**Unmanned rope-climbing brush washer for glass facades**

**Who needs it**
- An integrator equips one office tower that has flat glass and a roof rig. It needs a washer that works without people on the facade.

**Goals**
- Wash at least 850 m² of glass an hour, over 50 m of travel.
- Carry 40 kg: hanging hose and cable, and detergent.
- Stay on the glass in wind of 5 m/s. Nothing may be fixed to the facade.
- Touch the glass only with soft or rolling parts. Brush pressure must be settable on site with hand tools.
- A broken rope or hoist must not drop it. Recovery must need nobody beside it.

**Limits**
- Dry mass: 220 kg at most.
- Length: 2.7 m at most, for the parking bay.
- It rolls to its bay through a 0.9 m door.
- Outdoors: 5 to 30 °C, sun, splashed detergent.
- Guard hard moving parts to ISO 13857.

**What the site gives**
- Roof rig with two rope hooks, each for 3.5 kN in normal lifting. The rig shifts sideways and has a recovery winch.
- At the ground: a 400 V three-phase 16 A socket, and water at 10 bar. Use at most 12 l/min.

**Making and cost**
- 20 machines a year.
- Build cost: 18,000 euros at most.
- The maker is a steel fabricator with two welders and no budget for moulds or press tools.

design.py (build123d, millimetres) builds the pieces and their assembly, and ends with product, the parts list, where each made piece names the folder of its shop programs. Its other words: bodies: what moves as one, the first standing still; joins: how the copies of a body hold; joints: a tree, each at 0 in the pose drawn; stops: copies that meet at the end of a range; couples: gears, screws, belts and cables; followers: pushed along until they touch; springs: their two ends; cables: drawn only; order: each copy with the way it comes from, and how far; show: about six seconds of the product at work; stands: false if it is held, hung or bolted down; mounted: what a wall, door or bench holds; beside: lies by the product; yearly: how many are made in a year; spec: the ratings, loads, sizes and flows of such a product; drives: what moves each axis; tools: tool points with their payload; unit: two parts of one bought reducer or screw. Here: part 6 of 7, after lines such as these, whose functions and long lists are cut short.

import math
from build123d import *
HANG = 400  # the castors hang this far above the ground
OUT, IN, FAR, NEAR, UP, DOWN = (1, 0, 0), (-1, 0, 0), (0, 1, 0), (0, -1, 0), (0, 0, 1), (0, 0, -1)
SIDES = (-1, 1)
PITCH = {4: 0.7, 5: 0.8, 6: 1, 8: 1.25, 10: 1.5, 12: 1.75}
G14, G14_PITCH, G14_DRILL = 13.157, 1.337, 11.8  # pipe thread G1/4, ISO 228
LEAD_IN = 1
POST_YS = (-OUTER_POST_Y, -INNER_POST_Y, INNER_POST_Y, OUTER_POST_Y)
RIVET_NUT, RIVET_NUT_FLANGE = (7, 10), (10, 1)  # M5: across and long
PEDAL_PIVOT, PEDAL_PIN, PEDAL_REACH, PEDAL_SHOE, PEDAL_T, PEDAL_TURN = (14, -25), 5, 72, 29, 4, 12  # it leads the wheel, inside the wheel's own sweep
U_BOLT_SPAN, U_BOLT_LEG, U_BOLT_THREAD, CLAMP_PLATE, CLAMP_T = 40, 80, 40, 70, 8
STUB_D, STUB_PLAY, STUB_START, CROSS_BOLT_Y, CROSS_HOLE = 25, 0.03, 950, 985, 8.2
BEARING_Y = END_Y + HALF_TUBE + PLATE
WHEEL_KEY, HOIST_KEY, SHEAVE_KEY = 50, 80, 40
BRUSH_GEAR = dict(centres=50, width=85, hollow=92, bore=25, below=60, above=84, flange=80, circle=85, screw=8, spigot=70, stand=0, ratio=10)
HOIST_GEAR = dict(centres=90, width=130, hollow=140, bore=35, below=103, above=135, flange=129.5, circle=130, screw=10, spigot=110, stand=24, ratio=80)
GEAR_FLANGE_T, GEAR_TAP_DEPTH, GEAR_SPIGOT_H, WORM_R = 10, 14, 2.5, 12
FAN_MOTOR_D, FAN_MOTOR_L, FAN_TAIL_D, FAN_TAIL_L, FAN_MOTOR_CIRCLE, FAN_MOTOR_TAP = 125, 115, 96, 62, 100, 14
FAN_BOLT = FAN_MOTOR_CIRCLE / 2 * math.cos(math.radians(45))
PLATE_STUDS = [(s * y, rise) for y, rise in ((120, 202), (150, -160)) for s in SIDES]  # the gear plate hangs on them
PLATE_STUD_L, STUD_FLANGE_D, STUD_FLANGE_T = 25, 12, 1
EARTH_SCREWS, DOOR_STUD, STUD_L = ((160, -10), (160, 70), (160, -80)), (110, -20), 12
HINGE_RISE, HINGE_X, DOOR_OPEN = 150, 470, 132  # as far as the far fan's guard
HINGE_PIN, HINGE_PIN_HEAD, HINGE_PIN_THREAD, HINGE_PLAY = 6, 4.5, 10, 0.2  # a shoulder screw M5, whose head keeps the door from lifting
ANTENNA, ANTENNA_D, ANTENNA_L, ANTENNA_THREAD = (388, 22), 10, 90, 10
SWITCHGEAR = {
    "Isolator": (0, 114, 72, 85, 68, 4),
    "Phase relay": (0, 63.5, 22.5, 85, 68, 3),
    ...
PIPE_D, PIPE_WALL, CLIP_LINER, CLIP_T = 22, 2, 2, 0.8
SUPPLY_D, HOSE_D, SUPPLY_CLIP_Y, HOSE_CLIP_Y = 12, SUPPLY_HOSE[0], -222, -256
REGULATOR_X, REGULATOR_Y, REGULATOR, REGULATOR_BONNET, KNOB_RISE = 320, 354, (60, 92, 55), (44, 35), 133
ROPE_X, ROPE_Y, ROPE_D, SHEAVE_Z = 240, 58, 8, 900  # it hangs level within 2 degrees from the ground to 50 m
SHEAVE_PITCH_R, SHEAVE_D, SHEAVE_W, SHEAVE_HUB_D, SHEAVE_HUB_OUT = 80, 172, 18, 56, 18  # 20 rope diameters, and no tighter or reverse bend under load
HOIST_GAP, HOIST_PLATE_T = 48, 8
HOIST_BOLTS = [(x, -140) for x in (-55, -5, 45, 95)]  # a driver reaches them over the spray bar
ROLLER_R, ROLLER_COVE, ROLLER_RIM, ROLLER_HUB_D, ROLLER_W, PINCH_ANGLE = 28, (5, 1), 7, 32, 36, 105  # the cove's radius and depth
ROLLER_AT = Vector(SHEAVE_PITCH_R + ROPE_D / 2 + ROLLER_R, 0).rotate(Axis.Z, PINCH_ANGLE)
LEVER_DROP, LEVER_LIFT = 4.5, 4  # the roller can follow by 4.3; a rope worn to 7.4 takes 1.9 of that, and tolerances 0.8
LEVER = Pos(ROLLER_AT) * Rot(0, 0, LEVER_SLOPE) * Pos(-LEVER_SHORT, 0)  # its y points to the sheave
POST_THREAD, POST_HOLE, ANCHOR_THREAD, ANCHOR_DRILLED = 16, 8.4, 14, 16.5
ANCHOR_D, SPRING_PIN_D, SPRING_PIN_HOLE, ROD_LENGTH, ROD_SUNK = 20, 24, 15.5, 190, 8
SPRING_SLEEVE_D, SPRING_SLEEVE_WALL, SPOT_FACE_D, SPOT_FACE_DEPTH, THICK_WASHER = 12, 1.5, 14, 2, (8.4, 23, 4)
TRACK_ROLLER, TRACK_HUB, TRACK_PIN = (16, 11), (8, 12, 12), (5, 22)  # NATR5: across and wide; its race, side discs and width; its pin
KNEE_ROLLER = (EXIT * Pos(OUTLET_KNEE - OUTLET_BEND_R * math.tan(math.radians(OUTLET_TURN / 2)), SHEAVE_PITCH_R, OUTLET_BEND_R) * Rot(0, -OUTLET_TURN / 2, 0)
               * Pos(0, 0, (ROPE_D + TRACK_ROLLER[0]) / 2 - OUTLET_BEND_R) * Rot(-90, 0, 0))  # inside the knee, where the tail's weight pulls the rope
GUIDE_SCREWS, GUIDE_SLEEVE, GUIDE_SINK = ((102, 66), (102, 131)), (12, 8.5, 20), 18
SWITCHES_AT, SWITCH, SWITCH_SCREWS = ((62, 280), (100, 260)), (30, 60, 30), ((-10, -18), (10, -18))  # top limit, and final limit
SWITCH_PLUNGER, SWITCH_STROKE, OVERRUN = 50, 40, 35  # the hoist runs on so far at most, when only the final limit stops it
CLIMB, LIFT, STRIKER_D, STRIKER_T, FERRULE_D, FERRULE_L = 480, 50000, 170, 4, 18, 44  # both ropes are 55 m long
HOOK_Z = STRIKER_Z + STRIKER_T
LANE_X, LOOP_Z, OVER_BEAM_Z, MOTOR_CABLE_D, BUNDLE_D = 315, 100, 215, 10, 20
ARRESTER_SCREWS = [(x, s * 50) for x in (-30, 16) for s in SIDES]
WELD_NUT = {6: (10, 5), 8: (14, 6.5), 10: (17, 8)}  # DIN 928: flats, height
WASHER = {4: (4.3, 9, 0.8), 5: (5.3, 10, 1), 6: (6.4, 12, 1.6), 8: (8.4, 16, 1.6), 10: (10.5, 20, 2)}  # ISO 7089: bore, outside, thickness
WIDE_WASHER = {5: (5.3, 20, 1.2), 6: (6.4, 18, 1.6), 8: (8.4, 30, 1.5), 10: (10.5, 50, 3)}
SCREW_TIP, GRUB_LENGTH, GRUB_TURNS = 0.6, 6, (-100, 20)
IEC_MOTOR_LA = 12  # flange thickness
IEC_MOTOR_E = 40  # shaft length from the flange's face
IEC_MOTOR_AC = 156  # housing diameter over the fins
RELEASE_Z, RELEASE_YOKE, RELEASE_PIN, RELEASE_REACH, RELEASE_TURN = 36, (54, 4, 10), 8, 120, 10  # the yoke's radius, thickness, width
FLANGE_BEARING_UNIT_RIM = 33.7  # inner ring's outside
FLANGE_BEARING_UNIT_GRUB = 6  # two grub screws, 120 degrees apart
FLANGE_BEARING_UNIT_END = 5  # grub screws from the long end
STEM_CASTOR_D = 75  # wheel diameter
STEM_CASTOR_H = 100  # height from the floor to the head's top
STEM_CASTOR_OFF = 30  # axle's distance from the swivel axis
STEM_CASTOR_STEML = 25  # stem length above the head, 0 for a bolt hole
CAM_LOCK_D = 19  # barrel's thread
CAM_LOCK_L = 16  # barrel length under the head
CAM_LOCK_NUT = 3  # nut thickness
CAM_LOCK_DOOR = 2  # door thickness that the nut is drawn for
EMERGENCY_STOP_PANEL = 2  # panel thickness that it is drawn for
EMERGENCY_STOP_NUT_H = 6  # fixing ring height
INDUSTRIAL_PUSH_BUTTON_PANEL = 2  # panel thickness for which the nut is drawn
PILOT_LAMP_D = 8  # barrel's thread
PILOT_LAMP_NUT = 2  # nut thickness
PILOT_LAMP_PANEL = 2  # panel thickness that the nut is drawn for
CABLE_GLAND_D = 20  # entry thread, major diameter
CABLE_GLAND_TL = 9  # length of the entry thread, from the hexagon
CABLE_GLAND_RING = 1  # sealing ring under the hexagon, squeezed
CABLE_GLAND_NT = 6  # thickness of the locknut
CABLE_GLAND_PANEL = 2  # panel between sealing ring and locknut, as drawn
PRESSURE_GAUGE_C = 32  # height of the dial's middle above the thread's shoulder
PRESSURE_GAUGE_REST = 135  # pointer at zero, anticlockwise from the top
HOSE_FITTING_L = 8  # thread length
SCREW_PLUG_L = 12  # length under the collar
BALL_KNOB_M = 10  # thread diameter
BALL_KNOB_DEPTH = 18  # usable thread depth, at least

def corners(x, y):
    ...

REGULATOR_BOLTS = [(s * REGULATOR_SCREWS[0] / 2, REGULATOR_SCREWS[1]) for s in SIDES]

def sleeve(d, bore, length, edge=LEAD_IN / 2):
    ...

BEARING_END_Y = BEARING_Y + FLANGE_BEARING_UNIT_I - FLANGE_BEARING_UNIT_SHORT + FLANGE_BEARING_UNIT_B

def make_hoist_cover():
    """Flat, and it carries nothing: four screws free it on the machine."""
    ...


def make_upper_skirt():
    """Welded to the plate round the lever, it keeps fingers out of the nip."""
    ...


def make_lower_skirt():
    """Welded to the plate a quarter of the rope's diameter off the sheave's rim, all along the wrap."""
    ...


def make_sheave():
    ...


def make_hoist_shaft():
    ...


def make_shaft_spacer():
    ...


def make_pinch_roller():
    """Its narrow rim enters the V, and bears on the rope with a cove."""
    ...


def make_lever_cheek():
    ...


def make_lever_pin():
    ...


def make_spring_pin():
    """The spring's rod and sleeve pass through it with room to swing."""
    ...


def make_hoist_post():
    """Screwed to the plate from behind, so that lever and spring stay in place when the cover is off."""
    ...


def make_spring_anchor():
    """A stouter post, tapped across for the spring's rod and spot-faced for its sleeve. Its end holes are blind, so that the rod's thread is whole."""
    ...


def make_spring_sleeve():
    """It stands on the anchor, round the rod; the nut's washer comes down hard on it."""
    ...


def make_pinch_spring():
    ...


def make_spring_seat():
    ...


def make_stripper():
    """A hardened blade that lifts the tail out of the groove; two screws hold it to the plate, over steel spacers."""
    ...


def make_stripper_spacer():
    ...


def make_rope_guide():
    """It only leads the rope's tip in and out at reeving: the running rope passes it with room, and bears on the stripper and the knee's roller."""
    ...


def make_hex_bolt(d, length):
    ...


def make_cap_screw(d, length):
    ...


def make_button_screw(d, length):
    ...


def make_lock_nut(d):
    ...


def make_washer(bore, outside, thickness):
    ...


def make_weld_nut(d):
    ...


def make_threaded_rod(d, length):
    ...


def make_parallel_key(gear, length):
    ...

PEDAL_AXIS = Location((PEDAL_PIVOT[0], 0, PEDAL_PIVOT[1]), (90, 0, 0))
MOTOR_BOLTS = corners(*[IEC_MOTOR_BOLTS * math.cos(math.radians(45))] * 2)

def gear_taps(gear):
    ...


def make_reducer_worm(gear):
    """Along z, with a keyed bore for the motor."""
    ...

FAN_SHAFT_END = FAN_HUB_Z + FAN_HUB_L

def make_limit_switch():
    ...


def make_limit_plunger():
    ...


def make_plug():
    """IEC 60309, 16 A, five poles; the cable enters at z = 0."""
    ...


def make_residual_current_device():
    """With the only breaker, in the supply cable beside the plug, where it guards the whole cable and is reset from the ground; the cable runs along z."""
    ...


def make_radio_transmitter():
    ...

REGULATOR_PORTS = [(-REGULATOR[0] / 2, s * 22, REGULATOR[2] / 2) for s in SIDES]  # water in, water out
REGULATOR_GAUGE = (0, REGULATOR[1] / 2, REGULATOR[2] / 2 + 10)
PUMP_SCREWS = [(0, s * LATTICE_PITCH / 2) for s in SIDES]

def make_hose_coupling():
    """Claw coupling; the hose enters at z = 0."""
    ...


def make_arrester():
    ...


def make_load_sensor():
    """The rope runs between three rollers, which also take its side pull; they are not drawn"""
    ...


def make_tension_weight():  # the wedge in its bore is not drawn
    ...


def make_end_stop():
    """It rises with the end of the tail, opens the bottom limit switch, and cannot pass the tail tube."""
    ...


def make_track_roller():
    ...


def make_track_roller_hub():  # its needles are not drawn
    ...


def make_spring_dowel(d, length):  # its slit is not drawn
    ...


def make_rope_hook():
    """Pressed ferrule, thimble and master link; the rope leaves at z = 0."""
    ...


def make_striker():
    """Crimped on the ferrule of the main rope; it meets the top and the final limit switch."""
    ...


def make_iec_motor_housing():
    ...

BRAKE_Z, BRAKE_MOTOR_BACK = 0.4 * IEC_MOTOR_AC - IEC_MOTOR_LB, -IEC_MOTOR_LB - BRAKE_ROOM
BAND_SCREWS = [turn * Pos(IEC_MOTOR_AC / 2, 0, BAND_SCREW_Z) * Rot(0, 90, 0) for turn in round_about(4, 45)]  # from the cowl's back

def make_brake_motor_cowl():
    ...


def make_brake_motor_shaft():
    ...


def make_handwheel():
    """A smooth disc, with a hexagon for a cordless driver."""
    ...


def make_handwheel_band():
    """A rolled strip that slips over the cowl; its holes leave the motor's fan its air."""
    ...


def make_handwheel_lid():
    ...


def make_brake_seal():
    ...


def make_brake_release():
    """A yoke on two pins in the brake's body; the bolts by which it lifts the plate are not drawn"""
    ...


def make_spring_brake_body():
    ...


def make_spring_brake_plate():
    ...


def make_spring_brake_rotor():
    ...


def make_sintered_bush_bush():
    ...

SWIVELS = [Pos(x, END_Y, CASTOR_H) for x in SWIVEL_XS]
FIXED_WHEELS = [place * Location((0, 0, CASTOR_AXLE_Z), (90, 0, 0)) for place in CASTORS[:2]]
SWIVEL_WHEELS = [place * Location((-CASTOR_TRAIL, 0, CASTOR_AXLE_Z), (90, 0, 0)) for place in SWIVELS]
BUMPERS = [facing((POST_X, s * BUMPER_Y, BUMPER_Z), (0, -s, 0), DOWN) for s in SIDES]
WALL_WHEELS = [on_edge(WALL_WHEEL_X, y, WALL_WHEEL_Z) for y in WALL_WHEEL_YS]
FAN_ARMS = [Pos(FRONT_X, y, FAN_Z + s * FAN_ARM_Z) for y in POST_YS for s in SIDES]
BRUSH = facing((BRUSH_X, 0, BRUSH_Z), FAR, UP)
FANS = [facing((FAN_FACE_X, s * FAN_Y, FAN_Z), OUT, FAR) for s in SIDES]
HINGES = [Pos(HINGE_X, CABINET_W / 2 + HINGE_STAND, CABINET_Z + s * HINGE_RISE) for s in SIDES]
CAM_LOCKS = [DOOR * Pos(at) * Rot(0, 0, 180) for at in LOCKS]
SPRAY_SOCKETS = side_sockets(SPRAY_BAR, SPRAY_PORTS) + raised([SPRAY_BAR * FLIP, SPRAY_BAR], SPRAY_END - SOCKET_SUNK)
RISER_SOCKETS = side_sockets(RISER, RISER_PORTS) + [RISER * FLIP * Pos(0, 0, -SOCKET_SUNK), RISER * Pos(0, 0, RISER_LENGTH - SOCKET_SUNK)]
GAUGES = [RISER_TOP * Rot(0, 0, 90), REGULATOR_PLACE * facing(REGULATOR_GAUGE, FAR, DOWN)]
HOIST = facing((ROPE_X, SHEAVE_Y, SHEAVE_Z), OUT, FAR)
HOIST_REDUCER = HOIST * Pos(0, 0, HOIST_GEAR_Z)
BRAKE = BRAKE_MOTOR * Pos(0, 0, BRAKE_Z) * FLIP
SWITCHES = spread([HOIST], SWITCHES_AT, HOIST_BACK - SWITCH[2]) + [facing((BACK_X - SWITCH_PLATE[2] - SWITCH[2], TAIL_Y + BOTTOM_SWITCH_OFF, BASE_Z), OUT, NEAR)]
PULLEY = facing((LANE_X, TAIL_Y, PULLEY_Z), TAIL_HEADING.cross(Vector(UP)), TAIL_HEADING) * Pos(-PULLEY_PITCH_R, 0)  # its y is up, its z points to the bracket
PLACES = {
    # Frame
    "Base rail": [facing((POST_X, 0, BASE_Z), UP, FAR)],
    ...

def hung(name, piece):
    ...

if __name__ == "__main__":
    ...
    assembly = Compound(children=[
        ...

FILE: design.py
        *hung("Hoist worm", make_reducer_worm(HOIST_GEAR)),  # Hoist worm
        *hung("Reducer screw", make_cap_screw(10, 20)),  # Reducer screw
        *hung("Hoist motor housing", make_iec_motor_housing()),  # Hoist motor housing
        *hung("Hoist motor cowl", make_brake_motor_cowl()),  # Hoist motor cowl
        *hung("Hoist motor shaft", make_brake_motor_shaft()),  # Hoist motor shaft
        *hung("Brake body", make_spring_brake_body()),  # Brake body
        *hung("Brake plate", make_spring_brake_plate()),  # Brake plate
        *hung("Brake rotor", make_spring_brake_rotor()),  # Brake rotor
        *hung("Brake seal", make_brake_seal()),  # Brake seal
        *hung("Brake release", make_brake_release()),  # Brake release
        *hung("Handwheel", make_handwheel()),  # Handwheel
        *hung("Handwheel band", make_handwheel_band()),  # Handwheel band
        *hung("Handwheel lid", make_handwheel_lid()),  # Handwheel lid
        *hung("Handwheel screw", make_button_screw(4, 6)),  # Handwheel screw
        *hung("Hoist shaft", make_hoist_shaft()),  # Hoist shaft
        *hung("Shaft spacer", make_shaft_spacer()),  # Shaft spacer
        *hung("Sheave", make_sheave()),  # Sheave
        *hung("Sheave key", make_parallel_key(HOIST_GEAR, SHEAVE_KEY)),  # Sheave key
        *hung("Hoist key", make_parallel_key(HOIST_GEAR, HOIST_KEY)),  # Hoist key
        *hung("Shaft washer", make_washer(*WIDE_WASHER[10])),  # Shaft washer
        *hung("Shaft screw", make_hex_bolt(10, 20)),  # Shaft screw
        *hung("Hoist post", make_hoist_post()),  # Hoist post
        *hung("Spring anchor", make_spring_anchor()),  # Spring anchor
        *hung("Post screw", make_cap_screw(8, 20)),  # Post screw
        *hung("Lever cheek", make_lever_cheek()),  # Lever cheek
        *hung("Lever pin", make_lever_pin()),  # Lever pin
        *hung("Spring pin", make_spring_pin()),  # Spring pin
        *hung("Pinch roller", make_pinch_roller()),  # Pinch roller
        *hung("Roller bush", make_sintered_bush_bush()),  # Roller bush
        *hung("Pinch spring", make_pinch_spring()),  # Pinch spring
        *hung("Spring seat", make_spring_seat()),  # Spring seat
        *hung("Spring rod", make_threaded_rod(8, ROD_LENGTH)),  # Spring rod
        *hung("Spring sleeve", make_spring_sleeve()),  # Spring sleeve
        *hung("Spring washer", make_washer(*THICK_WASHER)),  # Spring washer
        *hung("Spring nut", make_lock_nut(8)),  # Spring nut
        *hung("Rope guide", make_rope_guide()),  # Rope guide
        *hung("Guide sleeve", sleeve(*GUIDE_SLEEVE)),  # Guide sleeve
        *hung("Guide washer", make_washer(*WASHER[8])),  # Guide washer
        *hung("Guide screw", make_cap_screw(8, 30)),  # Guide screw
        *hung("Stripper", make_stripper()),  # Stripper
        *hung("Stripper spacer", make_stripper_spacer()),  # Stripper spacer
        *hung("Stripper screw", make_cap_screw(6, 35)),  # Stripper screw
        *hung("Knee roller", make_track_roller()),  # Knee roller
        *hung("Knee roller hub", make_track_roller_hub()),  # Knee roller hub
        *hung("Knee roller pin", make_spring_dowel(*TRACK_PIN)),  # Knee roller pin
        *hung("Load sensor", make_load_sensor()),  # Load sensor
        *hung("Sensor screw", make_cap_screw(8, 55)),  # Sensor screw
        *hung("Hoist cover", make_hoist_cover()),  # Hoist cover
        *hung("Upper skirt", make_upper_skirt()),  # Upper skirt
        *hung("Lower skirt", make_lower_skirt()),  # Lower skirt
        *hung("Cover washer", make_washer(*WASHER[8])),  # Cover washer
        *hung("Cover screw", make_cap_screw(8, 16)),  # Cover screw
        *hung("Arrester", make_arrester()),  # Arrester
        *hung("Arrester screw", make_cap_screw(8, 20)),  # Arrester screw
        *hung("Limit switch", make_limit_switch()),  # Limit switch
        *hung("Limit plunger", make_limit_plunger()),  # Limit plunger
        *hung("Switch screw", make_cap_screw(4, 35)),  # Switch screw
        *hung("Hoist bolt", make_cap_screw(10, 50)),  # Hoist bolt
        *hung("Hoist nut", make_weld_nut(10)),  # Hoist nut
        *hung("Rope eye", make_rope_hook()),  # Rope eye
        *hung("Striker", make_striker()),  # Striker
        *hung("Supply plug", make_plug()),  # Supply plug
        *hung("Hose coupling", make_hose_coupling()),  # Hose coupling
        *hung("Residual current device", make_residual_current_device()),  # Residual current device
        *hung("Tension weight", make_tension_weight()),  # Tension weight
        *hung("End stop", make_end_stop()),  # End stop
        *hung("Radio transmitter", make_radio_transmitter()),  # Radio transmitter
    ])

S235, DC01, C45, ALLOY_STEEL, STAINLESS, ACETAL = "mild steel S235", "steel DC01", "steel C45", "alloy steel 42CrMo4", "stainless steel 304", "acetal (POM)"
BLADE_STEEL, SINK_ALLOY, EPDM = "stainless steel 420", "aluminium 6063-T6", "rubber EPDM"
RED, CABINET_GREY, MOTOR_GREY, ZINC, BRIGHT = "#c8201c paint", "#dcdcd6 paint", "dark grey paint", "zinc steel", "stainless steel"
WHITE, GREY, BLACK, YELLOW, BLUE, RUBBER = "white plastic", "grey plastic", "black plastic", "#e8b820 plastic", "#2f78d0 plastic", "black rubber"

FIXED_CASTOR = "fixed castor 125 x 37, rubber on a pressed steel centre, plate 100 x 85, 100 kg"
SWIVEL_CASTOR = "swivel castor 125 x 37 with a leading total-lock brake, rubber on a pressed steel centre, plate 100 x 85, 100 kg"
BUMPER = "swivel castor, stem or bolt hole 75 x 25, M10 x 25, 60 kg"
WALL_WHEEL = "solid wheel 200 x 50, bore 20, roller bearing, rubber, 205 kg"
BEARING_UNIT = "square flange ball bearing UCF205 with a stainless insert, shaft 25, inner ring tapped for two grub screws, housing grooved for a cover"
BRUSH_REDUCER_UNIT = "worm reducer size 50, 10:1, hollow shaft 25, for IEC 80 B14"
HOIST_REDUCER_UNIT = "worm reducer size 90, 80:1, 285 N m, hollow shaft 35, for IEC 80 B14, with output flange"
BRUSH_MOTOR_UNIT = "IEC induction motor 80 B14, 0.55 kW, 1400 rpm, 230/400 V, IP55"
HOIST_MOTOR_UNIT = "IEC brake motor 80 B14, 0.75 kW, 1400 rpm, 230/400 V, IP55, with a sealed 8 N m spring brake, fast-off rectifier, hand release and handwheel, and four M4 threads in its cowl"
FAN_MOTOR = "air-over fan motor 400 V 450 W, three-phase, 1400 rpm, IP55, with thermal cut-out"
FRONT_GUARD = "wire fan guard 650 mm, slots under 8 mm, front dome"
DOOR_HINGE = "weld-on flag hinge 10 x 50, for a screwed-in pin of 6"
ANTENNA_UNIT = "stub antenna 868 MHz, 90 mm, for a 10 mm panel hole, IP67"
CAM_LOCK = "cam lock 19 x 16, cam 35, 2 keys, keyed alike, sealed IP65"
EMERGENCY_STOP = "emergency stop button 22 mm, 40 mm head, twist release, 2 NC, IP65"
PUSH_BUTTON = "industrial push button 22 mm, momentary, flush, 1 NO, IP65"
PILOT_LAMP = "panel indicator lamp 8 mm, LED, 24 V DC, red, IP67"
LIMIT_SWITCH = "plunger limit switch 24 V, 1 NC, opens at 2 mm, 40 mm stroke, IP67"
GLAND = "cable gland M20 x 1.5, cable 7 to 13 mm, nylon, IP68"
GAUGE = "pressure gauge 50, 0 to 10 bar, G1/4 below"
TAIL_PULLEY = "wire rope pulley 140 x 18 for 8 mm rope, cast polyamide, on a sealed stainless ball bearing, bore 10, 5 kN"
KNEE_ROLLER_UNIT = "yoke track roller NATR5, 5 x 16 x 12, hardened stainless, sealed"
DOSING_PUMP = "dosing pump 24 V 6 W, 5 l/h at 6 bar"


def made(folder, material, finish):
    return {"folder": folder, "material": material, "finish": finish}


def standard(name):
    return {"bought": name}

def bought(name, material, finish, grams, threads=None):
    return {"bought": name, "material": material, "finish": finish, "grams": grams, **({"threads": threads} if threads else {})}


def shank_bolt():
    return bought("hex bolt ISO4014 M8 x 60, 8.8", "bolt steel 23MnB4", ZINC, 29, [male(8, (0, 0, -38), DOWN, 22)])


def weld_nut(d, finish, grams):
    return bought(f"square weld nut DIN 928 M{d}", S235, finish, grams, [female(d, (0, 0, 0), UP, WELD_NUT[d][1])])


def p_clip(d):
    return f"rubber-lined pipe clip DIN 3016, {d} mm, band 15 x 0.8, long legs, M6"


def listed(vector):
    return [round(value, 3) for value in Vector(vector)]


def female(d, start, way, length, pitch=None):
    return {"male": False, "d": d, "pitch": pitch or PITCH[d], "from": listed(start), "to": listed(Vector(start) + Vector(way) * length)}


def male(d, start, way, length, pitch=None):
    return {**female(d, start, way, length, pitch), "male": True}


def pipe_end(start, end):
    return male(G14, (0, 0, -start), DOWN, end - start, G14_PITCH)


def reducer_threads(gear):
    return [female(gear["screw"], at, way, GEAR_TAP_DEPTH) for at, way in gear_taps(gear)]


MOTOR_THREADS = [female(6, (x, y, 0), DOWN, IEC_MOTOR_LA) for x, y in MOTOR_BOLTS]
GRUB_THREADS = [female(FLANGE_BEARING_UNIT_GRUB, Vector(STUB_D / 2, 0, BEARING_END_Y - BEARING_Y - FLANGE_BEARING_UNIT_END).rotate(Axis.Z, turn), Vector(OUT).rotate(Axis.Z, turn), (FLANGE_BEARING_UNIT_RIM - STUB_D) / 2)
                for turn in GRUB_TURNS]
REGULATOR_THREADS = [*[female(G14, at, OUT, 13, G14_PITCH) for at in REGULATOR_PORTS], female(G14, REGULATOR_GAUGE, NEAR, 13, G14_PITCH),
                     *[female(6, (x, y, 0), UP, 14) for x, y in REGULATOR_BOLTS], male(BALL_KNOB_M, (0, 0, KNOB_RISE - 4), UP, 20)]

PIECES = {
    # Frame
    "Base rail": made("base_rail", S235, RED),
    "Castor beam": made("castor_beam", S235, RED),
    "Castor pad": made("castor_pad", S235, RED),
    "End post": made("end_post", S235, RED),
    "Wall rail": made("wall_rail", S235, RED),
    "Post": made("post", S235, RED),
    "Cross tube": made("cross_tube", S235, RED),
    "Upright": made("upright", S235, RED),
    "Mid rail": made("mid_rail", S235, RED),
    "Top rail": made("top_rail", S235, RED),
    "Top arm": made("top_arm", S235, RED),
    "Gusset": made("gusset", S235, RED),
    "Hood lug": made("hood_lug", S235, RED),
    "Bearing plate": made("bearing_plate", S235, RED),
    "Brush sleeve": made("brush_sleeve", S235, RED),
    "Bumper arm": made("bumper_arm", S235, RED),
    "Bumper cap": made("bumper_cap", S235, RED),
    "Fan arm": made("fan_arm", S235, RED),
    "Fan arm cap": made("fan_arm_cap", S235, RED),
    "Riser bracket": made("riser_bracket", S235, RED),
    "Mast": made("mast", S235, RED),
    "Regulator plate": made("regulator_plate", S235, RED),
    "Hoist bearer": made("hoist_bearer", S235, RED),
    "Bearer sleeve": made("bearer_sleeve", S235, RED),
    "Bolt sleeve": made("bolt_sleeve", S235, RED),
    "Tail tube": made("tail_tube", S235, RED),
    "Safety rope tube": made("safety_rope_tube", S235, RED),
    "Tail lug": made("tail_lug", S235, RED),
    "Tail bush": bought("ribbed end bush for 16 x 1.5 tube, bore 10", "PA6", BLACK, 1.3),
    "Pulley bracket": made("pulley_bracket", S235, RED),
    "Pulley band": made("pulley_band", DC01, RED),
    "Pulley nut": weld_nut(10, RED, 13),
    "Tail pulley": bought(TAIL_PULLEY, "PA6", BLACK, 230),
    "Tail pulley hub": bought(TAIL_PULLEY, "stainless steel 440C", BRIGHT, 27),
    "Pulley screw": standard("ISO4762 M10x35"),
    "Cable lug": made("cable_lug", S235, RED),
    "Bundle clip": {**bought(p_clip(BUNDLE_D), "zinc steel", ZINC, 11), "flexible": True},
    "Bundle clip liner": {**bought(p_clip(BUNDLE_D), "rubber", RUBBER, 3), "flexible": True},
    "Cable clip": {**bought(p_clip(MOTOR_CABLE_D), "zinc steel", ZINC, 8), "flexible": True},
    "Cable clip liner": {**bought(p_clip(MOTOR_CABLE_D), "rubber", RUBBER, 1.8), "flexible": True},
    "Cable clip screw": standard("ISO7380 M6x10"),
    "Arrester bracket": made("arrester_bracket", S235, RED),
    "Switch plate": made("switch_plate", S235, RED),
    "Line eye": made("line_eye", S235, RED),
    "Rivet nut": bought("blind rivet nut M5, flat head, for a wall of 0.5 to 3 mm", "zinc steel", ZINC, 2, [female(5, (0, 0, RIVET_NUT_FLANGE[1]), DOWN, RIVET_NUT[1] + RIVET_NUT_FLANGE[1])]),
    "Buffer": bought("rubber buffer 25 x 12 with a moulded-in washer, for an M5 screw", "rubber", RUBBER, 6),
    "Buffer screw": standard("ISO7380 M5x12"),
    "Torque pin": made("torque_pin", S235, RED),
    # Castors and wheels
    "Fixed castor bracket": bought(FIXED_CASTOR, "zinc steel", ZINC, 420),
    "Fixed castor centre": bought(FIXED_CASTOR, "zinc steel", ZINC, 200),
    "Fixed castor tyre": bought(FIXED_CASTOR, "rubber", RUBBER, 270),
    "Swivel castor plate": bought(SWIVEL_CASTOR, "zinc steel", ZINC, 260),
    "Swivel castor fork": bought(SWIVEL_CASTOR, "zinc steel", ZINC, 400),
    "Swivel castor pedal": bought(SWIVEL_CASTOR, "zinc steel", "black paint", 70),
    "Swivel castor centre": bought(SWIVEL_CASTOR, "zinc steel", ZINC, 200),
    "Swivel castor tyre": bought(SWIVEL_CASTOR, "rubber", RUBBER, 270),
    "Castor bolt": standard("ISO4017 M8x16"),
    "Castor nut": weld_nut(8, RED, 7.3),
    "Bumper head": bought(BUMPER, "zinc steel", ZINC, 63, [male(10, (0, 0, 0), UP, STEM_CASTOR_STEML)]),
    "Bumper fork": bought(BUMPER, "zinc steel", ZINC, 118),
    "Bumper wheel": bought(BUMPER, "rubber", "dark grey rubber", 101),
    "Wheel arm": made("wheel_arm", S235, RED),
    "Wheel stop": made("wheel_stop", S235, RED),
    "Wheel yoke": made("wheel_yoke", S235, RED),
    "Wheel cheek": made("wheel_cheek", S235, RED),
    "Wheel sleeve": made("wheel_sleeve", STAINLESS, BRIGHT),
    "Wall wheel centre": bought(WALL_WHEEL, "pa6", BLACK, 357),
    "Wall wheel tread": bought(WALL_WHEEL, "rubber", RUBBER, 716),
    "Wall wheel bearing": bought(WALL_WHEEL, "pa6", GREY, 80),
    "Axle bolt": standard("ISO4017 M12x90"),
    "Axle nut": standard("ISO7040 M12"),
    "U-bolt": bought("square U-bolt M8, 32 x 80", "zinc steel", ZINC, 75, [male(8, (s * U_BOLT_SPAN / 2, 0, U_BOLT_THREAD - U_BOLT_LEG), DOWN, U_BOLT_THREAD) for s in SIDES]),
    "Clamp plate": made("clamp_plate", S235, ZINC),
    "Clamp nut": standard("ISO7040 M8"),
    # Hood
    "Hood middle": made("hood_middle", "ASA", WHITE),
    "Hood end": made("hood_end", "ASA", WHITE),
    "Hood end plate": made("hood_end_plate", "ASA", WHITE),
    "Hood washer": bought("large or penny washer ISO7093 M6, 18 x 1.6, zinc steel", "mild steel", ZINC, 2.79),
    "Hood screw": standard("ISO7380 M6x45"),
    "Lug screw": standard("ISO7380 M6x20"),
    "Hood nut": standard("ISO7040 M6"),
    # Brush and its drive
    "Brush tube": made("brush_tube", STAINLESS, BRIGHT),
    "Brush rim": made("brush_rim", STAINLESS, BRIGHT),
    "Brush end rim": made("brush_end_rim", STAINLESS, BRIGHT),
    "Brush hub": made("brush_hub", STAINLESS, BRIGHT),
    "Brush vane": made("brush_vane", "foam", "#2a55b0 plastic"),
    "Brush rod": made("brush_rod", STAINLESS, BRIGHT),
    "Brush disc": made("brush_disc", ACETAL, WHITE),
    "Disc washer": standard("ISO7089 M6"),
    "Disc screw": standard("ISO7380 M6x16"),
    "Idle stub": made("idle_stub", STAINLESS, BRIGHT),
    "Drive stub": made("drive_stub", STAINLESS, BRIGHT),
    "Cross bolt": shank_bolt(),
    "Cross nut": standard("ISO7040 M8"),
    "Bearing housing": bought(BEARING_UNIT, "cast iron", "black paint", 640),
    "Bearing outer ring": bought(BEARING_UNIT, "stainless steel 440C with rubber seals", "bright steel", 105),
    "Bearing inner ring": bought(BEARING_UNIT, "stainless steel 440C", "bright steel", 86, GRUB_THREADS),
    "Grub screw": standard("ISO4026 M6x6"),
    "Bearing cap": bought("closed snap-in cover for a UCF205 housing", "PP", BLACK, 12),
    "Bearing ring": bought("closed snap-in cover for a UCF205 housing, cut to a ring of 11 mm", "PP", BLACK, 4),
    "Bearing washer": standard("ISO7089 M10"),
    "Bearing bolt": standard("ISO4017 M10x35"),
    "Bearing nut": standard("ISO7040 M10"),
    "Wheel key": bought("parallel key DIN6885 A 8 x 7 x 50, steel C45", "steel C45", "bright steel", 21.23),
    "Brush reducer case": bought(BRUSH_REDUCER_UNIT, "aluminium", MOTOR_GREY, 2100, reducer_threads(BRUSH_GEAR)),
    "Brush worm wheel": bought(BRUSH_REDUCER_UNIT, "phosphor bronze", "bronze", 950),
    "Brush worm": bought(BRUSH_REDUCER_UNIT, "case-hardening steel 16MnCr5", "steel", 450),
    "Brush motor housing": bought(BRUSH_MOTOR_UNIT, "aluminium", MOTOR_GREY, 8360, MOTOR_THREADS),
    "Brush motor cowl": bought(BRUSH_MOTOR_UNIT, "mild steel", "black paint", 285),
    "Brush motor shaft": bought(BRUSH_MOTOR_UNIT, "steel C45", "steel", 855, [female(6, (0, 0, IEC_MOTOR_E), DOWN, 12)]),
    "Motor bolt": standard("ISO4017 M6x20"),
    "Torque arm": made("torque_arm", S235, ZINC),
    "Torque arm screw": standard("ISO4762 M8x16"),
    "Rubber bush": bought("flanged rubber bush for a 16 mm pin, 28 x 12", "rubber", RUBBER, 8),
    "Stub washer": bought("large or penny washer M8, 30 x 1.5, zinc steel", "mild steel", ZINC, 7.67),
    "Stub screw": standard("ISO4017 M8x20"),
    "Drive cap": bought("closed shaft cover for a worm reducer size 50", "PA6", BLACK, 34),
    "Drive cap screw": standard("ISO4762 M8x16"),
    # Fans
    "Fan strut": made("fan_strut", S235, RED),
    "Strut bolt": standard("ISO4017 M8x20"),
    "Fan motor": bought(FAN_MOTOR, "aluminium", "black paint", 4500, [female(6, (x, y, 0), DOWN, FAN_MOTOR_TAP) for x, y in corners(2 * FAN_BOLT, 2 * FAN_BOLT)]),
    "Fan rotor": bought(FAN_MOTOR, "steel C45", "steel", 1500, [female(5, (0, 0, FAN_SHAFT_END), DOWN, 15)]),
    "Impeller": bought("axial impeller 600 mm, three blades, bore 14, 35 N at 1400 rpm", "PA6-GF30", "#26282b plastic", 1100),
    "Hub washer": bought("large or penny washer M5, 20 x 1.2, zinc steel", "mild steel", ZINC, 2.75),
    "Hub screw": standard("ISO4762 M5x12"),
    "Rear guard": bought("wire fan guard 650 mm, slots under 8 mm, rear basket", "mild steel", "black paint", 1650),
    "Front guard": bought(FRONT_GUARD, "mild steel", "black paint", 1500),
    "Guard badge": bought(FRONT_GUARD, "ABS", "#d8d8d4 plastic", 25),
    "Fan motor bolt": standard("ISO4017 M6x16"),
    "Guard screw": standard("ISO7380 M6x12"),
    # Cabinet
    "Cabinet box": made("cabinet_box", DC01, CABINET_GREY),
    "Cabinet frame": made("cabinet_frame", DC01, CABINET_GREY),
    "Cabinet door": made("cabinet_door", DC01, CABINET_GREY),
    "Hinge lower half": bought(DOOR_HINGE, S235, CABINET_GREY, 19, [female(5, (0, 0, 0), DOWN, HINGE_PIN_THREAD + 3)]),
    "Hinge upper half": bought(DOOR_HINGE, S235, CABINET_GREY, 16),
    "Hinge pin": bought("shoulder screw ISO 7379 6 x 25, M5, stainless", STAINLESS, BRIGHT, 9.5, [male(5, (0, 0, 0), DOWN, HINGE_PIN_THREAD)]),
    "Door gasket": bought("self-adhesive rubber seal 15 x 15, hollow", EPDM, RUBBER, 70),
    "Lock barrel": bought(CAM_LOCK, "zinc die-cast", "chrome", 17.6, [male(CAM_LOCK_D, (0, 0, 0), DOWN, CAM_LOCK_L, 1)]),
    "Lock plug": bought(CAM_LOCK, "zinc die-cast, with a zinc steel cam", ZINC, 22.5),
    "Lock nut": bought(CAM_LOCK, "zinc steel", ZINC, 3.2, [female(CAM_LOCK_D, (0, 0, -CAM_LOCK_DOOR), DOWN, CAM_LOCK_NUT, 1)]),
    "Stop plate": bought("yellow backing plate 60 mm for a stop button", "PC", YELLOW, 3),
    "Stop button body": bought(EMERGENCY_STOP, "pa6", BLACK, 14, [male(22, (0, 0, -0.5), DOWN, 12.5, 1.5)]),
    "Stop button head": bought(EMERGENCY_STOP, "pa6", "red plastic", 14),
    "Stop button nut": bought(EMERGENCY_STOP, "pa6", GREY, 4, [female(22, (0, 0, -EMERGENCY_STOP_PANEL), DOWN, EMERGENCY_STOP_NUT_H, 1.5)]),
    "Stop button contacts": bought(EMERGENCY_STOP, "pa6", GREY, 28),
    "Reset barrel": bought(PUSH_BUTTON, "pa66", BLUE, 12, [male(22, (0, 0, -1), DOWN, 13, 1.5)]),
    "Reset button": bought(PUSH_BUTTON, "pc", BLUE, 2.5),
    "Reset nut": bought(PUSH_BUTTON, "pa66", GREY, 3, [female(22, (0, 0, -INDUSTRIAL_PUSH_BUTTON_PANEL), DOWN, 5, 1.5)]),
    "Reset contacts": bought(PUSH_BUTTON, "pa66", GREY, 19),
    "Lamp bezel": bought(PILOT_LAMP, "brass, nickel-plated", "nickel", 4.1, [male(PILOT_LAMP_D, (0, 0, 0), DOWN, 16, 0.75)]),
    "Lamp lens": bought(PILOT_LAMP, "pc", "red plastic", 0.06),
    "Lamp nut": bought(PILOT_LAMP, "brass, nickel-plated", "nickel", 0.6, [female(PILOT_LAMP_D, (0, 0, -PILOT_LAMP_PANEL), DOWN, PILOT_LAMP_NUT, 0.75)]),
    "Lamp leads": bought(PILOT_LAMP, "copper in pvc", BLACK, 0.42),
    "Gland body": bought(GLAND, "pa6", "dark grey plastic", 6.5, [male(CABLE_GLAND_D, (0, 0, CABLE_GLAND_RING), DOWN, CABLE_GLAND_TL, 1.5)]),
    "Gland seal": bought(GLAND, "rubber", "black", 2.1),
    "Gland dome nut": bought(GLAND, "pa6", "dark grey plastic", 4.2),
    "Gland locknut": bought(GLAND, "pa6", "dark grey plastic", 2.0, [female(CABLE_GLAND_D, (0, 0, -CABLE_GLAND_PANEL), DOWN, CABLE_GLAND_NT, 1.5)]),
    "Bolt seal": bought("bonded seal M8, self-centring: a steel ring with an EPDM lip on the shank", "zinc steel", ZINC, 0.6),
    "Plate spacer": made("plate_spacer", "aluminium 6061-T6", "aluminium"),
    "Gear plate": made("gear_plate", "aluminium 5052-H32", "aluminium"),
    "Plate stud": bought("weld stud M6 x 25 with a wide flange, copper-plated steel", S235, "copper", 5.3, [male(6, (0, 0, STUD_FLANGE_T), UP, PLATE_STUD_L - STUD_FLANGE_T)]),
    "Plate washer": standard("ISO7089 M6"),
    "Plate nut": standard("ISO7040 M6"),
    "Heat sink": made("heat_sink", SINK_ALLOY, "black anodised aluminium"),
    "Sink gasket": made("sink_gasket", "foam", RUBBER),
    "Sink washer": standard("ISO7089 M4"),
    "Sink screw": standard("ISO4762 M4x10"),
    "Cabinet bolt": standard("ISO4017 M8x20"),
    "Top-hat rail": bought("top-hat rail 35 x 7.5 x 310, EN 60715", "zinc steel", ZINC, 108),
    "Short top-hat rail": bought("top-hat rail 35 x 7.5 x 120, EN 60715", "zinc steel", ZINC, 42),
    "Rail screw": standard("ISO7380 M4x6"),
    "Earth stud": bought("earthing weld stud M5 x 12 with a 12 mm flange, copper-plated steel", S235, "copper", 2, [male(5, (0, 0, 1), UP, STUD_L - 1)]),
    "Earth lock washer": bought("serrated lock washer DIN 6798 A, M5", "zinc steel", ZINC, 0.25),
    "Earth lug": bought("crimp ring lug M5, 2.5 mm2", "copper", "tin", 1.3),
    "Earth screw": standard("ISO4762 M5x8"),
    "Earth nut": standard("ISO4032 M5"),
    "Cable tie": bought("cable tie 4 mm on an outdoor adhesive base 20 x 20", "PA6", WHITE, 1.5),
    "Antenna": bought(ANTENNA_UNIT, "PA6", "light grey plastic", 14, [male(ANTENNA_THREAD, (0, 0, 0), DOWN, 10, 1)]),
    "Antenna nut": bought(ANTENNA_UNIT, "brass", "nickel", 2.4, [female(ANTENNA_THREAD, (0, 0, 0), UP, 3, 1)]),
    "Isolator": bought("main isolator switch 4-pole 400 V 25 A", "PC", GREY, 260),
    "Phase relay": bought("phase sequence and phase failure relay 400 V", "PC", GREY, 90),
    "Load limiter": bought("load limiter 24 V for a rope load sensor, relays for overload and slack rope", "PC", GREY, 150),
    "Tilt switch": bought("two-axis tilt switch 24 V for a top-hat rail, relay opens at 5 degrees within 0.1 s", "PC", GREY, 110),
    "Power supply": bought("rail power supply 230 V to 24 V 4 A, with its own fuse, short-circuit proof, restarts by itself", "PC", GREY, 270),
    "Safety relay": bought("safety relay 24 V, two channels, three contacts 6 A", "PC", YELLOW, 180),
    "Controller": bought("logic controller 24 V, 16 inputs, 12 relay outputs", "PC", GREY, 280),
    "Radio receiver": bought("radio remote receiver 24 V, eight functions and a two-channel stop", "PC", BLACK, 120),
    "First contactor": bought("contactor 3-pole 9 A, coil 24 V", "PC", GREY, 300),
    "Second contactor": bought("contactor 3-pole 9 A, coil 24 V", "PC", GREY, 300),
    "Overload relay": bought("overload relay 400 V, 1.6 to 2.5 A, resets by itself, with its rail foot", "PC", GREY, 170),
    "Terminal row": bought("row of sixteen rail terminals 400 V 17 A, 1.5 mm2, with earth", "PC", GREY, 110),
    "Reversing contactor": bought("reversing contactor pair 9 A, coil 24 V", "PC", GREY, 620),
    "Fan inverter": bought("cold-plate frequency inverter 400 V 1.1 kW, for a plate to 75 C and air to 55 C", "PC", BLACK, 650),
    "Brush inverter": bought("cold-plate frequency inverter 400 V 0.55 kW, for a plate to 75 C and air to 55 C", "PC", BLACK, 650),
    "Inverter screw": standard("ISO4762 M4x10"),
    # Baskets and dosing
    "Basket back": made("basket_back", DC01, RED),
    "Basket front": made("basket_front", DC01, RED),
    "Basket divider": made("basket_divider", DC01, RED),
    "Basket bolt": standard("ISO7380 M6x40"),
    "Basket nut": weld_nut(6, RED, 2.7),
    "Canister": bought("canister 5 litres with suction cap", "HDPE", WHITE, 260),
    "Pump case": bought(DOSING_PUMP, "PP", YELLOW, 380, [female(4, (x, y, 0), UP, 11) for x, y in PUMP_SCREWS]),
    "Pump head": bought(DOSING_PUMP, "PP", BLACK, 60),
    "Pump screw": standard("ISO7380 M4x10"),
    # Water
    "Spray bar": made("spray_bar", STAINLESS, BRIGHT),
    "Riser": made("riser", STAINLESS, BRIGHT),
    "Pipe socket": made("pipe_socket", STAINLESS, BRIGHT),
    "Nozzle": bought("flat fan nozzle G1/4, 120 degrees, 1.7 l/min at 3 bar", "stainless steel 303", BRIGHT, 16, [pipe_end(0, 9)]),
    "Pipe plug": bought("screw plug DIN908 G1/4, stainless, hexagon socket 6", "stainless steel 304", BRIGHT, 16.1, [pipe_end(2, SCREW_PLUG_L)]),
    "Hose barb": bought("hose barb fitting G1/4, hose 10 mm, straight, brass", "brass", "brass", 23.9, [pipe_end(G14_PITCH, HOSE_FITTING_L)]),
    "Link hose end": bought("braided water hose 10 x 16, 20 bar", EPDM, "light grey rubber", 3),
    "Link hose band": bought("crimp ferrule for a 16 mm hose", "stainless steel 304", BRIGHT, 5),
    "Supply hose end": bought("braided water hose 13 x 20, 20 bar", EPDM, RUBBER, 4),
    "Supply hose band": bought("crimp ferrule for a 20 mm hose", "stainless steel 304", BRIGHT, 5),
    "Water valve": bought("solenoid water valve 24 V 8 W with strainer, G1/4, hose tail 13", "brass", "dark grey paint", 380, [pipe_end(0, 9)]),
    "Drain valve": bought("automatic drain valve G1/4, hose tail 9", "acetal (POM)", BLACK, 15, [pipe_end(0, 9)]),
    "Regulator": bought("water pressure regulator 1 to 6 bar with two injection ports, G1/4", "stainless steel 304", BRIGHT, 1500, REGULATOR_THREADS),
    "Regulator bolt": standard("ISO4017 M6x16"),
    "Regulator knob": bought("ball knob DIN 319 C40, M10, black", "phenolic plastic", "polished black plastic", 44.0, [female(BALL_KNOB_M, (0, 0, 0), UP, BALL_KNOB_DEPTH)]),
    "Gauge stem": bought(GAUGE, "brass", "brass", 34.0, [pipe_end(0, 11)]),
    "Gauge case": bought(GAUGE, S235, "black paint", 59),
    "Gauge dial": bought(GAUGE, "aluminium", "white paint", 2.4),
    "Gauge pointer": bought(GAUGE, "aluminium", "black paint", 0.23),
    "Pipe clip": {**bought(p_clip(PIPE_D), "zinc steel", ZINC, 11.5), "flexible": True},
    "Pipe clip liner": {**bought(p_clip(PIPE_D), "rubber", RUBBER, 3.2), "flexible": True},
    "Hose clip": {**bought(p_clip(HOSE_D), "zinc steel", ZINC, 11), "flexible": True},
    "Hose clip liner": {**bought(p_clip(HOSE_D), "rubber", RUBBER, 3), "flexible": True},
    "Supply clip": {**bought(p_clip(SUPPLY_D), "zinc steel", ZINC, 8.5), "flexible": True},
    "Supply clip liner": {**bought(p_clip(SUPPLY_D), "rubber", RUBBER, 2), "flexible": True},
    "Spray bar screw": standard("ISO7380 M6x50"),
    "Spray bar nut": standard("ISO7040 M6"),
    "Clip screw": standard("ISO7380 M6x40"),
    "Clip nut": standard("ISO7040 M6"),
    "Hose grip": {**bought("mesh support grip with a screw eye, for 18 to 22 mm, 2 kN", STAINLESS, "dark grey steel", 55), "flexible": True},
    "Supply grip": {**bought("mesh support grip with a screw eye, for 11 to 14 mm, 1.5 kN", STAINLESS, "dark grey steel", 35), "flexible": True},
    "Grip screw": standard("ISO7380 M8x12"),
    # Hoist
    "Hoist plate": made("hoist_plate", S235, ZINC),
    "Hoist reducer case": bought(HOIST_REDUCER_UNIT, "aluminium", MOTOR_GREY, 7600, reducer_threads(HOIST_GEAR)),
    "Hoist worm wheel": bought(HOIST_REDUCER_UNIT, "phosphor bronze", "bronze", 4600),
    "Hoist worm": bought(HOIST_REDUCER_UNIT, "case-hardening steel 16MnCr5", "steel", 800),
    "Reducer screw": standard("ISO4762 M10x20"),
    "Hoist motor housing": bought(HOIST_MOTOR_UNIT, "aluminium", MOTOR_GREY, 8360, MOTOR_THREADS),
    "Hoist motor cowl": bought(HOIST_MOTOR_UNIT, "mild steel", "black paint", 450, [
        female(4, (Pos(0, 0, BRAKE_MOTOR_BACK) * screw).position, -screw.z_axis.direction, 0.03 * IEC_MOTOR_AC) for screw in BAND_SCREWS]),
    "Hoist motor shaft": bought(HOIST_MOTOR_UNIT, "steel C45", "steel", 1050, [female(6, (0, 0, IEC_MOTOR_E), DOWN, 12)]),
    "Brake body": bought(HOIST_MOTOR_UNIT, S235, ZINC, 1439),
    "Brake plate": bought(HOIST_MOTOR_UNIT, S235, "nitrided grey steel", 348),
    "Brake rotor": bought(HOIST_MOTOR_UNIT, "steel hub, aluminium disc with linings", "black linings", 144),
    "Brake seal": bought(HOIST_MOTOR_UNIT, "rubber", RUBBER, 12),
    "Brake release": bought(HOIST_MOTOR_UNIT, S235, ZINC, 110),
    "Handwheel": bought(HOIST_MOTOR_UNIT, "PA6-GF30", BLACK, 300),
    "Handwheel band": made("handwheel_band", DC01, RED),
    "Handwheel lid": made("handwheel_lid", DC01, RED),
    "Handwheel screw": standard("ISO7380 M4x6"),
    "Hoist shaft": made("hoist_shaft", C45, ZINC),
    "Shaft spacer": made("shaft_spacer", C45, ZINC),
    "Sheave": made("sheave", ALLOY_STEEL, ZINC),
    "Sheave key": bought("parallel key DIN6885 A 10 x 8 x 40, steel C45", "steel C45", "bright steel", 23.7),
    "Hoist key": bought("parallel key DIN6885 A 10 x 8 x 80, steel C45", "steel C45", "bright steel", 48.8),
    "Shaft washer": bought("large or penny washer M10, 50 x 3, zinc steel", "mild steel", ZINC, 44.2),
    "Shaft screw": standard("ISO4017 M10x20"),
    "Hoist post": made("hoist_post", STAINLESS, BRIGHT),
    "Spring anchor": {**made("spring_anchor", STAINLESS, BRIGHT), "threads": [
        female(8, (0, 0, 0), UP, ANCHOR_THREAD), female(8, (0, 0, HOIST_GAP), DOWN, ANCHOR_THREAD),
        female(8, (0, SPOT_FACE_DEPTH - ANCHOR_D / 2, HOIST_GAP / 2), FAR, ANCHOR_D - SPOT_FACE_DEPTH - LEAD_IN / 2)]},
    "Post screw": standard("ISO4762 M8x20"),
    "Lever cheek": made("lever_cheek", STAINLESS, BRIGHT),
    "Lever pin": made("lever_pin", STAINLESS, BRIGHT),
    "Spring pin": made("spring_pin", STAINLESS, BRIGHT),
    "Pinch roller": made("pinch_roller", ALLOY_STEEL, ZINC),
    "Roller bush": bought("sintered bronze bush 16 x 22 x 25", "sintered bronze SINT-A50, oil-soaked", "bronze, brass-coloured", 29.55),
    "Pinch spring": made("pinch_spring", "spring steel", ZINC),
    "Spring seat": made("spring_seat", STAINLESS, BRIGHT),
    "Spring rod": standard("ROD M8x190"),
    "Spring sleeve": made("spring_sleeve", STAINLESS, BRIGHT),
    "Spring washer": bought("thick washer DIN 6340 M8, 23 x 4, zinc steel", "zinc steel", ZINC, 11.3),
    "Spring nut": standard("ISO7040 M8"),
    "Rope guide": made("rope_guide", "PA12", WHITE),
    "Guide sleeve": bought("compression limiter M8, 12 x 20, steel", "zinc steel", ZINC, 8.7),
    "Guide washer": standard("ISO7089 M8"),
    "Guide screw": standard("ISO4762 M8x30"),
    "Stripper": made("stripper", BLADE_STEEL, BRIGHT),
    "Stripper spacer": made("stripper_spacer", STAINLESS, BRIGHT),
    "Stripper screw": standard("ISO4762 M6x35"),
    "Knee roller": bought(KNEE_ROLLER_UNIT, "stainless steel 440C", "bright steel", 11),
    "Knee roller hub": bought(KNEE_ROLLER_UNIT, "stainless steel 440C", "bright steel", 3),
    "Knee roller pin": bought("slotted spring pin ISO 8752 5 x 22, stainless", "stainless spring steel 301", BRIGHT, 2),
    "Load sensor": bought("three-roller load sensor for running 8 mm wire rope, 5 kN, IP67", "aluminium", "aluminium", 1100),
    "Sensor screw": standard("ISO4762 M8x55"),
    "Hoist cover": made("hoist_cover", S235, RED),
    "Upper skirt": made("upper_skirt", DC01, ZINC),
    "Lower skirt": made("lower_skirt", DC01, ZINC),
    "Cover washer": standard("ISO7089 M8"),
    "Cover screw": standard("ISO4762 M8x16"),
    "Arrester": bought("overspeed fall arrester for 8 mm wire rope, 500 kg", "zinc steel", ZINC, 2400, [female(8, (x, y, 0), UP, 16) for x, y in ARRESTER_SCREWS]),
    "Arrester screw": standard("ISO4762 M8x20"),
    "Limit switch": bought(LIMIT_SWITCH, "PA6", BLACK, 80),
    "Limit plunger": bought(LIMIT_SWITCH, "stainless steel 303", BRIGHT, 22),
    "Switch screw": standard("ISO4762 M4x35"),
    "Hoist bolt": standard("ISO4762 M10x50"),
    "Hoist nut": weld_nut(10, ZINC, 13),
    # At the roof and on the ground
    "Rope eye": bought("pressed thimble eye with master link, for 8 mm wire rope", "zinc steel", ZINC, 380),
    "Striker": bought("limit striker disc 170 mm, for 8 mm wire rope", "aluminium", "aluminium", 260),
    "Supply plug": bought("mains plug IEC 60309, 400 V 16 A, five poles", "PA6", "red plastic", 170),
    "Hose coupling": bought("claw hose coupling, tail 13 mm", "brass", "brass", 160),
    "Residual current device": bought("in-line residual current device with circuit breaker C10, 4-pole 400 V, 30 mA, type B, IP65", "PC", YELLOW, 950),
    "Tension weight": bought("rope tension weight 10 kg with wedge clamp, for 8 mm wire rope", "cast iron", "dark grey paint", 9800),
    "End stop": bought("rope end stop with wedge clamp and a 90 mm striker disc, for 8 mm wire rope", "zinc steel", ZINC, 430),
    "Radio transmitter": bought("hand-held radio transmitter 868 MHz, eight buttons and a stop, with its battery, IP65", "PA6", YELLOW, 320),
}


def copies(*names):
    return [f"{name}-{i + 1}" for name in names for i in range(len(PLACES[name]))]


def nth(number, *names):
    return [f"{name}-{number}" for name in names]


def point(at):
    """A point of the machine as it hangs."""
    return listed(Vector(at.position if isinstance(at, Location) else at) + Vector(0, 0, HANG))


def way(place):
    return listed(place.z_axis.direction)


# Bodies and joints

BRUSH_MOTOR_PARTS = ("Brush motor housing", "Brush motor cowl", "Brush motor shaft")
HOIST_MOTOR_PARTS = ("Hoist motor housing", "Hoist motor cowl", "Hoist motor shaft", "Brake body", "Brake plate", "Brake rotor", "Brake seal", "Brake release", "Handwheel")
LIMITS = ("top limit", "final limit", "bottom limit")
FAN_NAMES, END_NAMES = ("near fan", "far fan"), ("near", "far")
MOVING = {
    "brush": copies("Brush tube", "Brush rim", "Brush end rim", "Brush hub", "Brush vane", "Brush rod", "Brush disc", "Disc washer", "Disc screw", "Idle stub", "Drive stub",
                    "Cross bolt", "Cross nut", "Bearing inner ring", "Grub screw", "Brush worm wheel", "Stub washer", "Stub screw", "Wheel key"),
    "brush worm": copies("Brush worm", "Brush motor shaft"),
    "sheave": copies("Hoist worm wheel", "Hoist shaft", "Shaft spacer", "Sheave", "Sheave key", "Shaft washer", "Shaft screw", "Hoist key"),
    "hoist worm": copies("Hoist worm", "Hoist motor shaft", "Brake rotor", "Handwheel"),
    "brake release": copies("Brake release"),
    "pinch lever": copies("Lever cheek", "Lever pin", "Spring pin") + ["Spring seat-1"],
    "pinch roller": copies("Pinch roller", "Roller bush"),
    "knee roller": copies("Knee roller"),
    "tail pulley": copies("Tail pulley"),
    "door": copies("Cabinet door", "Hinge upper half", "Door gasket", "Lock barrel", "Lock nut", "Stop plate", "Stop button body", "Stop button head", "Stop button nut", "Stop button contacts",
                   "Reset barrel", "Reset button", "Reset nut", "Reset contacts", "Lamp bezel", "Lamp lens", "Lamp nut", "Lamp leads")
    + ["Earth stud-1", "Earth lock washer-4", "Earth lug-4", "Earth nut-1", "Cable tie-1"],
    **{name: [plunger] for name, plunger in zip(LIMITS, copies("Limit plunger"))},
}
JOINTS = [{"name": "lift", "type": "cord", "on": "roof", "moves": "frame", "at": point((ROPE_X, ROPE_Y, HOOK_Z)), "axis": list(DOWN), "range": [-CLIMB - OVERRUN, LIFT - CLIMB]},
          *[{"name": name, "type": "slide", "on": "frame", "moves": name, "at": point(switch * Pos(0, SWITCH[1] / 2, SWITCH[2] / 2)), "axis": listed(-switch.y_axis.direction), "range": [0, SWITCH_STROKE]}
            for name, switch in zip(LIMITS, SWITCHES)]]


def hinge(name, on, at, axis, moves=None, **more):
    JOINTS.append({"name": name, "type": "hinge", "on": on, "moves": moves or name, "at": point(at), "axis": list(axis), **more})


hinge("hoist", "frame", HOIST_REDUCER, IN, moves="sheave")
hinge("hoist worm", "frame", PLACES["Hoist worm"][0], FAR)
hinge("brake release", "frame", BRAKE * Pos(0, 0, RELEASE_Z), listed(BRAKE.x_axis.direction), range=[0, RELEASE_TURN], holds_by="hand")
hinge("pinch lever", "frame", HOIST * LEVER, IN, range=[-LEVER_DROP, LEVER_LIFT], holds_by="load")  # the spring presses it on the rope, which holds it off its stop
hinge("pinch roller", "pinch lever", HOIST * Pos(ROLLER_AT), OUT)
hinge("knee roller", "frame", HOIST * KNEE_ROLLER, way(HOIST * KNEE_ROLLER))
hinge("tail pulley", "frame", PULLEY, way(PULLEY))
hinge("brush", "frame", BRUSH, FAR)
hinge("brush worm", "frame", PLACES["Brush worm"][0], UP)
hinge("door", "frame", HINGES[0], UP, range=[0, DOOR_OPEN], after={"upper lock": 90, "lower lock": 90}, holds_by="hand")
for i, (end, level) in enumerate(zip(END_NAMES, ("upper", "lower"))):
    MOVING[f"{end} fan"] = nth(i + 1, "Fan rotor", "Impeller", "Hub washer", "Hub screw")
    MOVING[f"{level} lock"] = nth(i + 1, "Lock plug")
    MOVING[f"fixed castor wheel {i + 1}"] = nth(i + 1, "Fixed castor centre", "Fixed castor tyre")
    MOVING[f"castor swivel {i + 1}"] = nth(i + 1, "Swivel castor fork")
    MOVING[f"castor brake {i + 1}"] = nth(i + 1, "Swivel castor pedal")
    MOVING[f"swivel castor wheel {i + 1}"] = nth(i + 1, "Swivel castor centre", "Swivel castor tyre")
    MOVING[f"{end} bumper swivel"] = nth(i + 1, "Bumper fork")
    MOVING[f"{end} bumper wheel"] = nth(i + 1, "Bumper wheel")
    MOVING[f"{end} wall wheel"] = nth(i + 1, "Wall wheel centre", "Wall wheel tread", "Wall wheel bearing")
    hinge(f"{end} fan", "frame", FANS[i], OUT)
    hinge(f"{level} lock", "door", CAM_LOCKS[i], OUT, range=[0, 90])
    hinge(f"fixed castor wheel {i + 1}", "frame", FIXED_WHEELS[i], OUT)
    hinge(f"castor swivel {i + 1}", "frame", SWIVELS[i], UP)
    hinge(f"castor brake {i + 1}", f"castor swivel {i + 1}", SWIVELS[i] * PEDAL_AXIS, FAR, range=[0, PEDAL_TURN], holds_by=nth(i + 1, "Swivel castor pedal", "Swivel castor fork"))
    hinge(f"swivel castor wheel {i + 1}", f"castor swivel {i + 1}", SWIVEL_WHEELS[i], FAR)
    hinge(f"{end} bumper swivel", "frame", BUMPERS[i], FAR)
    hinge(f"{end} bumper wheel", f"{end} bumper swivel", BUMPERS[i] * Pos(STEM_CASTOR_OFF, 0, STEM_CASTOR_D / 2 - STEM_CASTOR_H), OUT)
    hinge(f"{end} wall wheel", "frame", WALL_WHEELS[i], FAR)  # its arm slides under loosened U-bolts to set the brush 20 to 45 deep; drawn fixed on its stop
for i, name in enumerate(("inlet gauge", "outlet gauge")):
    MOVING[name] = nth(i + 1, "Gauge pointer")
    hinge(name, "frame", GAUGES[i] * Pos(0, 0, PRESSURE_GAUGE_C), listed(GAUGES[i].y_axis.direction), range=[0, 2 * PRESSURE_GAUGE_REST], holds_by="load")

GROUND = copies("Supply plug", "Hose coupling", "Residual current device", "Tension weight", "End stop", "Radio transmitter")
ROOF = copies("Rope eye", "Striker") + GROUND  # all that stays behind, on the roof or on the ground
BODIES = {"roof": ROOF, "frame": [copy for copy in copies(*PLACES) if copy not in ROOF and not any(copy in body for body in MOVING.values())], **MOVING}

# Joins: MIG on steel, TIG on stainless, hot gas on the hood; the studs are stud welded


def welds(name, *others):
    """Each copy in turn to the one or several copies listed for it."""
    return [[copy, other, "weld"] for copy, mates in zip(copies(name), others) for other in mates.split(", ")]


def paired(first, second, how):
    return [[a, b, how] for a, b in zip(copies(first), copies(second))]


JOINS = [
    *welds("Castor beam", "Base rail-1", "Base rail-1"),
    *welds("Castor pad", "Castor beam-1", "Castor beam-1", "Castor beam-2", "Castor beam-2"),
    *paired("End post", "Castor beam", "weld"),
    *welds("Wall rail", *["End post-1, End post-2"] * 2),
    *welds("Post", *["Base rail-1, Top rail-1"] * 4),
    *welds("Cross tube", *[f"Wall rail-{level}, Post-{post}" for level in (1, 2) for post in (1, 2, 3, 4)], "Wall rail-2, Upright-1, Hoist bearer-1", "Wall rail-2, Upright-2, Hoist bearer-1"),
    *welds("Upright", *["Base rail-1, Mid rail-1"] * 2),
    *welds("Mid rail", "Post-2, Post-3"),
    *welds("Top arm", "Top rail-1", "Top rail-1"),
    *welds("Gusset", "Post-2, Cross tube-2", "Post-3, Cross tube-3"),
    *paired("Hood lug", "End post", "weld"),
    *paired("Bearing plate", "End post", "weld"),
    *paired("Brush sleeve", "Bearing plate", "weld"),

    *welds("Bumper arm", "Post-1, Bumper cap-1", "Post-4, Bumper cap-2"),
    *welds("Fan arm", *[f"Post-{i // 2 + 1}, Fan arm cap-{i + 1}" for i in range(len(FAN_ARMS))]),
    *welds("Riser bracket", "Post-2"),
    *welds("Mast", "Top rail-1, Regulator plate-1"),
    *welds("Bearer sleeve", *["Hoist bearer-1"] * len(HOIST_BOLTS)),
    *welds("Bolt sleeve", *[tube for tube in copies("Post", "Upright") for _ in SIDES]),
    *welds("Tail lug", "Top rail-1, Tail tube-1", "Mid rail-1, Tail tube-1", "Base rail-1, Tail tube-1", "Mid rail-1, Safety rope tube-1", "Base rail-1, Safety rope tube-1"),
    *welds("Pulley bracket", "Top rail-1, Pulley band-1, Pulley nut-1"),
    *welds("Arrester bracket", "Cross tube-10, Mid rail-1, Top rail-1"),
    *[[copy, "Base rail-1", "weld"] for copy in copies("Switch plate", "Line eye", "Cable lug")],
    *welds("Castor nut", *[pad for pad in copies("Castor pad") for _ in range(4)]),
    *welds("Basket nut", *[back for back in copies("Basket back") for _ in range(4)]),
    *[[copy, "Hoist plate-1", "weld"] for copy in copies("Upper skirt", "Lower skirt", "Hoist nut")],
    *welds("Spring pin", "Spring seat-1"),
    *welds("Torque pin", "End post-2"),
    *welds("Handwheel lid", "Handwheel band-1"),
    *paired("Wheel arm", "Wheel yoke", "weld"), *paired("Wheel stop", "Wheel arm", "weld"),
    *welds("Wheel cheek", "Wheel yoke-1", "Wheel yoke-1", "Wheel yoke-2", "Wheel yoke-2"),
    *paired("Hood end plate", "Hood end", "weld"),
    *[[copy, "Brush tube-1", "weld"] for copy in copies("Brush rim", "Brush end rim", "Brush hub")],
    *welds("Cabinet frame", "Cabinet box-1"),
    *welds("Hinge lower half", "Cabinet box-1", "Cabinet box-1"),
    *welds("Hinge upper half", "Cabinet door-1", "Cabinet door-1"),
    *welds("Earth stud", "Cabinet door-1", "Cabinet box-1", "Cabinet box-1", "Upright-2"),
    *welds("Plate stud", *["Cabinet box-1"] * len(PLATE_STUDS)),
    ["Door gasket-1", "Cabinet door-1", "glue"],
    *[[tie, base, "glue"] for tie, base in zip(copies("Cable tie"), ["Cabinet door-1", "Cabinet box-1", *["Mid rail-1"] * 3])],
    *paired("Basket front", "Basket back", "weld"),
    *welds("Basket divider", "Basket back-1, Basket front-1", "Basket back-2, Basket front-2"),
    *paired("Canister", "Basket back", "rests"),
    *welds("Pipe socket", *["Spray bar-1"] * len(SPRAY_SOCKETS), *["Riser-1"] * len(RISER_SOCKETS)),
    *[[liner, pipe_copy, "clamp"] for liner, pipe_copy in zip(copies("Pipe clip liner"), ["Spray bar-1"] * len(POST_YS) + ["Riser-1"] * 2)],
    *paired("Link hose end", "Hose barb", "press"), *paired("Link hose band", "Link hose end", "crimp"),
    *paired("Supply hose end", "Water valve", "press"), *paired("Supply hose band", "Supply hose end", "crimp"),
    *[[f"{name}-1", copies("Top-hat rail", "Short top-hat rail")[size[0]], "snap"] for name, size in SWITCHGEAR.items()],
    ["Striker-1", "Rope eye-1", "crimp"],
    *[[nut, post, "crimp"] for nut, post in zip(copies("Rivet nut"), 2 * ["End post-1"] + 2 * ["End post-2"])],
    *paired("Guard badge", "Front guard", "press"), *paired("Lamp lens", "Lamp bezel", "glue"), *paired("Gauge dial", "Gauge case", "glue"),
    *[[bush, tube, "press"] for bush, tube in zip(copies("Tail bush"), 2 * copies("Tail tube") + 2 * copies("Safety rope tube"))],
    ["Rubber bush-1", "Torque arm-1", "press"],
    ["Rubber bush-1", "Torque pin-1", "press"],
    ["Roller bush-1", "Pinch roller-1", "press"],
    ["Bearing cap-1", "Bearing housing-1", "press"],
    ["Bearing ring-1", "Bearing housing-2", "press"],
    ["Knee roller pin-1", "Rope guide-1", "press"],
    *[[pin, cheek, "press"] for pin in copies("Lever pin", "Spring pin") for cheek in copies("Lever cheek")],
]

# Ropes, hoses and cables


def route(d, finish, *stations, radius=None, bodies=(), tight=()):
    """A cable through rounded corners; those that tight lists keep the least radius. The stations lie on the frame, but for the first few that bodies names."""
    at = [Vector(station.position if isinstance(station, Location) else station) for station in stations]
    on = [*bodies, *["frame"] * len(at)]
    legs = [b - a for a, b in zip(at, at[1:])]
    through = [[on[0], point(at[0]), listed(legs[0].normalized())]]
    for i, (before, after) in enumerate(zip(legs, legs[1:]), 1):
        room = min(before.length * (0.95 if i == 1 else 0.48), after.length * (0.95 if i == len(legs) - 1 else 0.48))
        cut = min(room, max(2 * d, (radius if radius and i not in tight else 3.5 * d) * math.tan(math.radians(before.get_angle(after)) / 2)))
        through += [[on[i], point(at[i] + leg.normalized() * sign * cut), listed(leg.normalized())] for leg, sign in ((before, -1), (after, 1))]
    return {"d": d, "finish": finish, "through": through + [[on[len(legs)], point(at[-1]), listed(legs[-1].normalized())]]}


def wrap():
    """Stations of the rope round the sheave."""
    spokes = [HOIST * Rot(0, 0, angle) * Pos(SHEAVE_PITCH_R, 0) for angle in range(0, PINCH_ANGLE - 360, -15)]
    return [["frame", point(at), listed(-at.y_axis.direction)] for at in spokes]
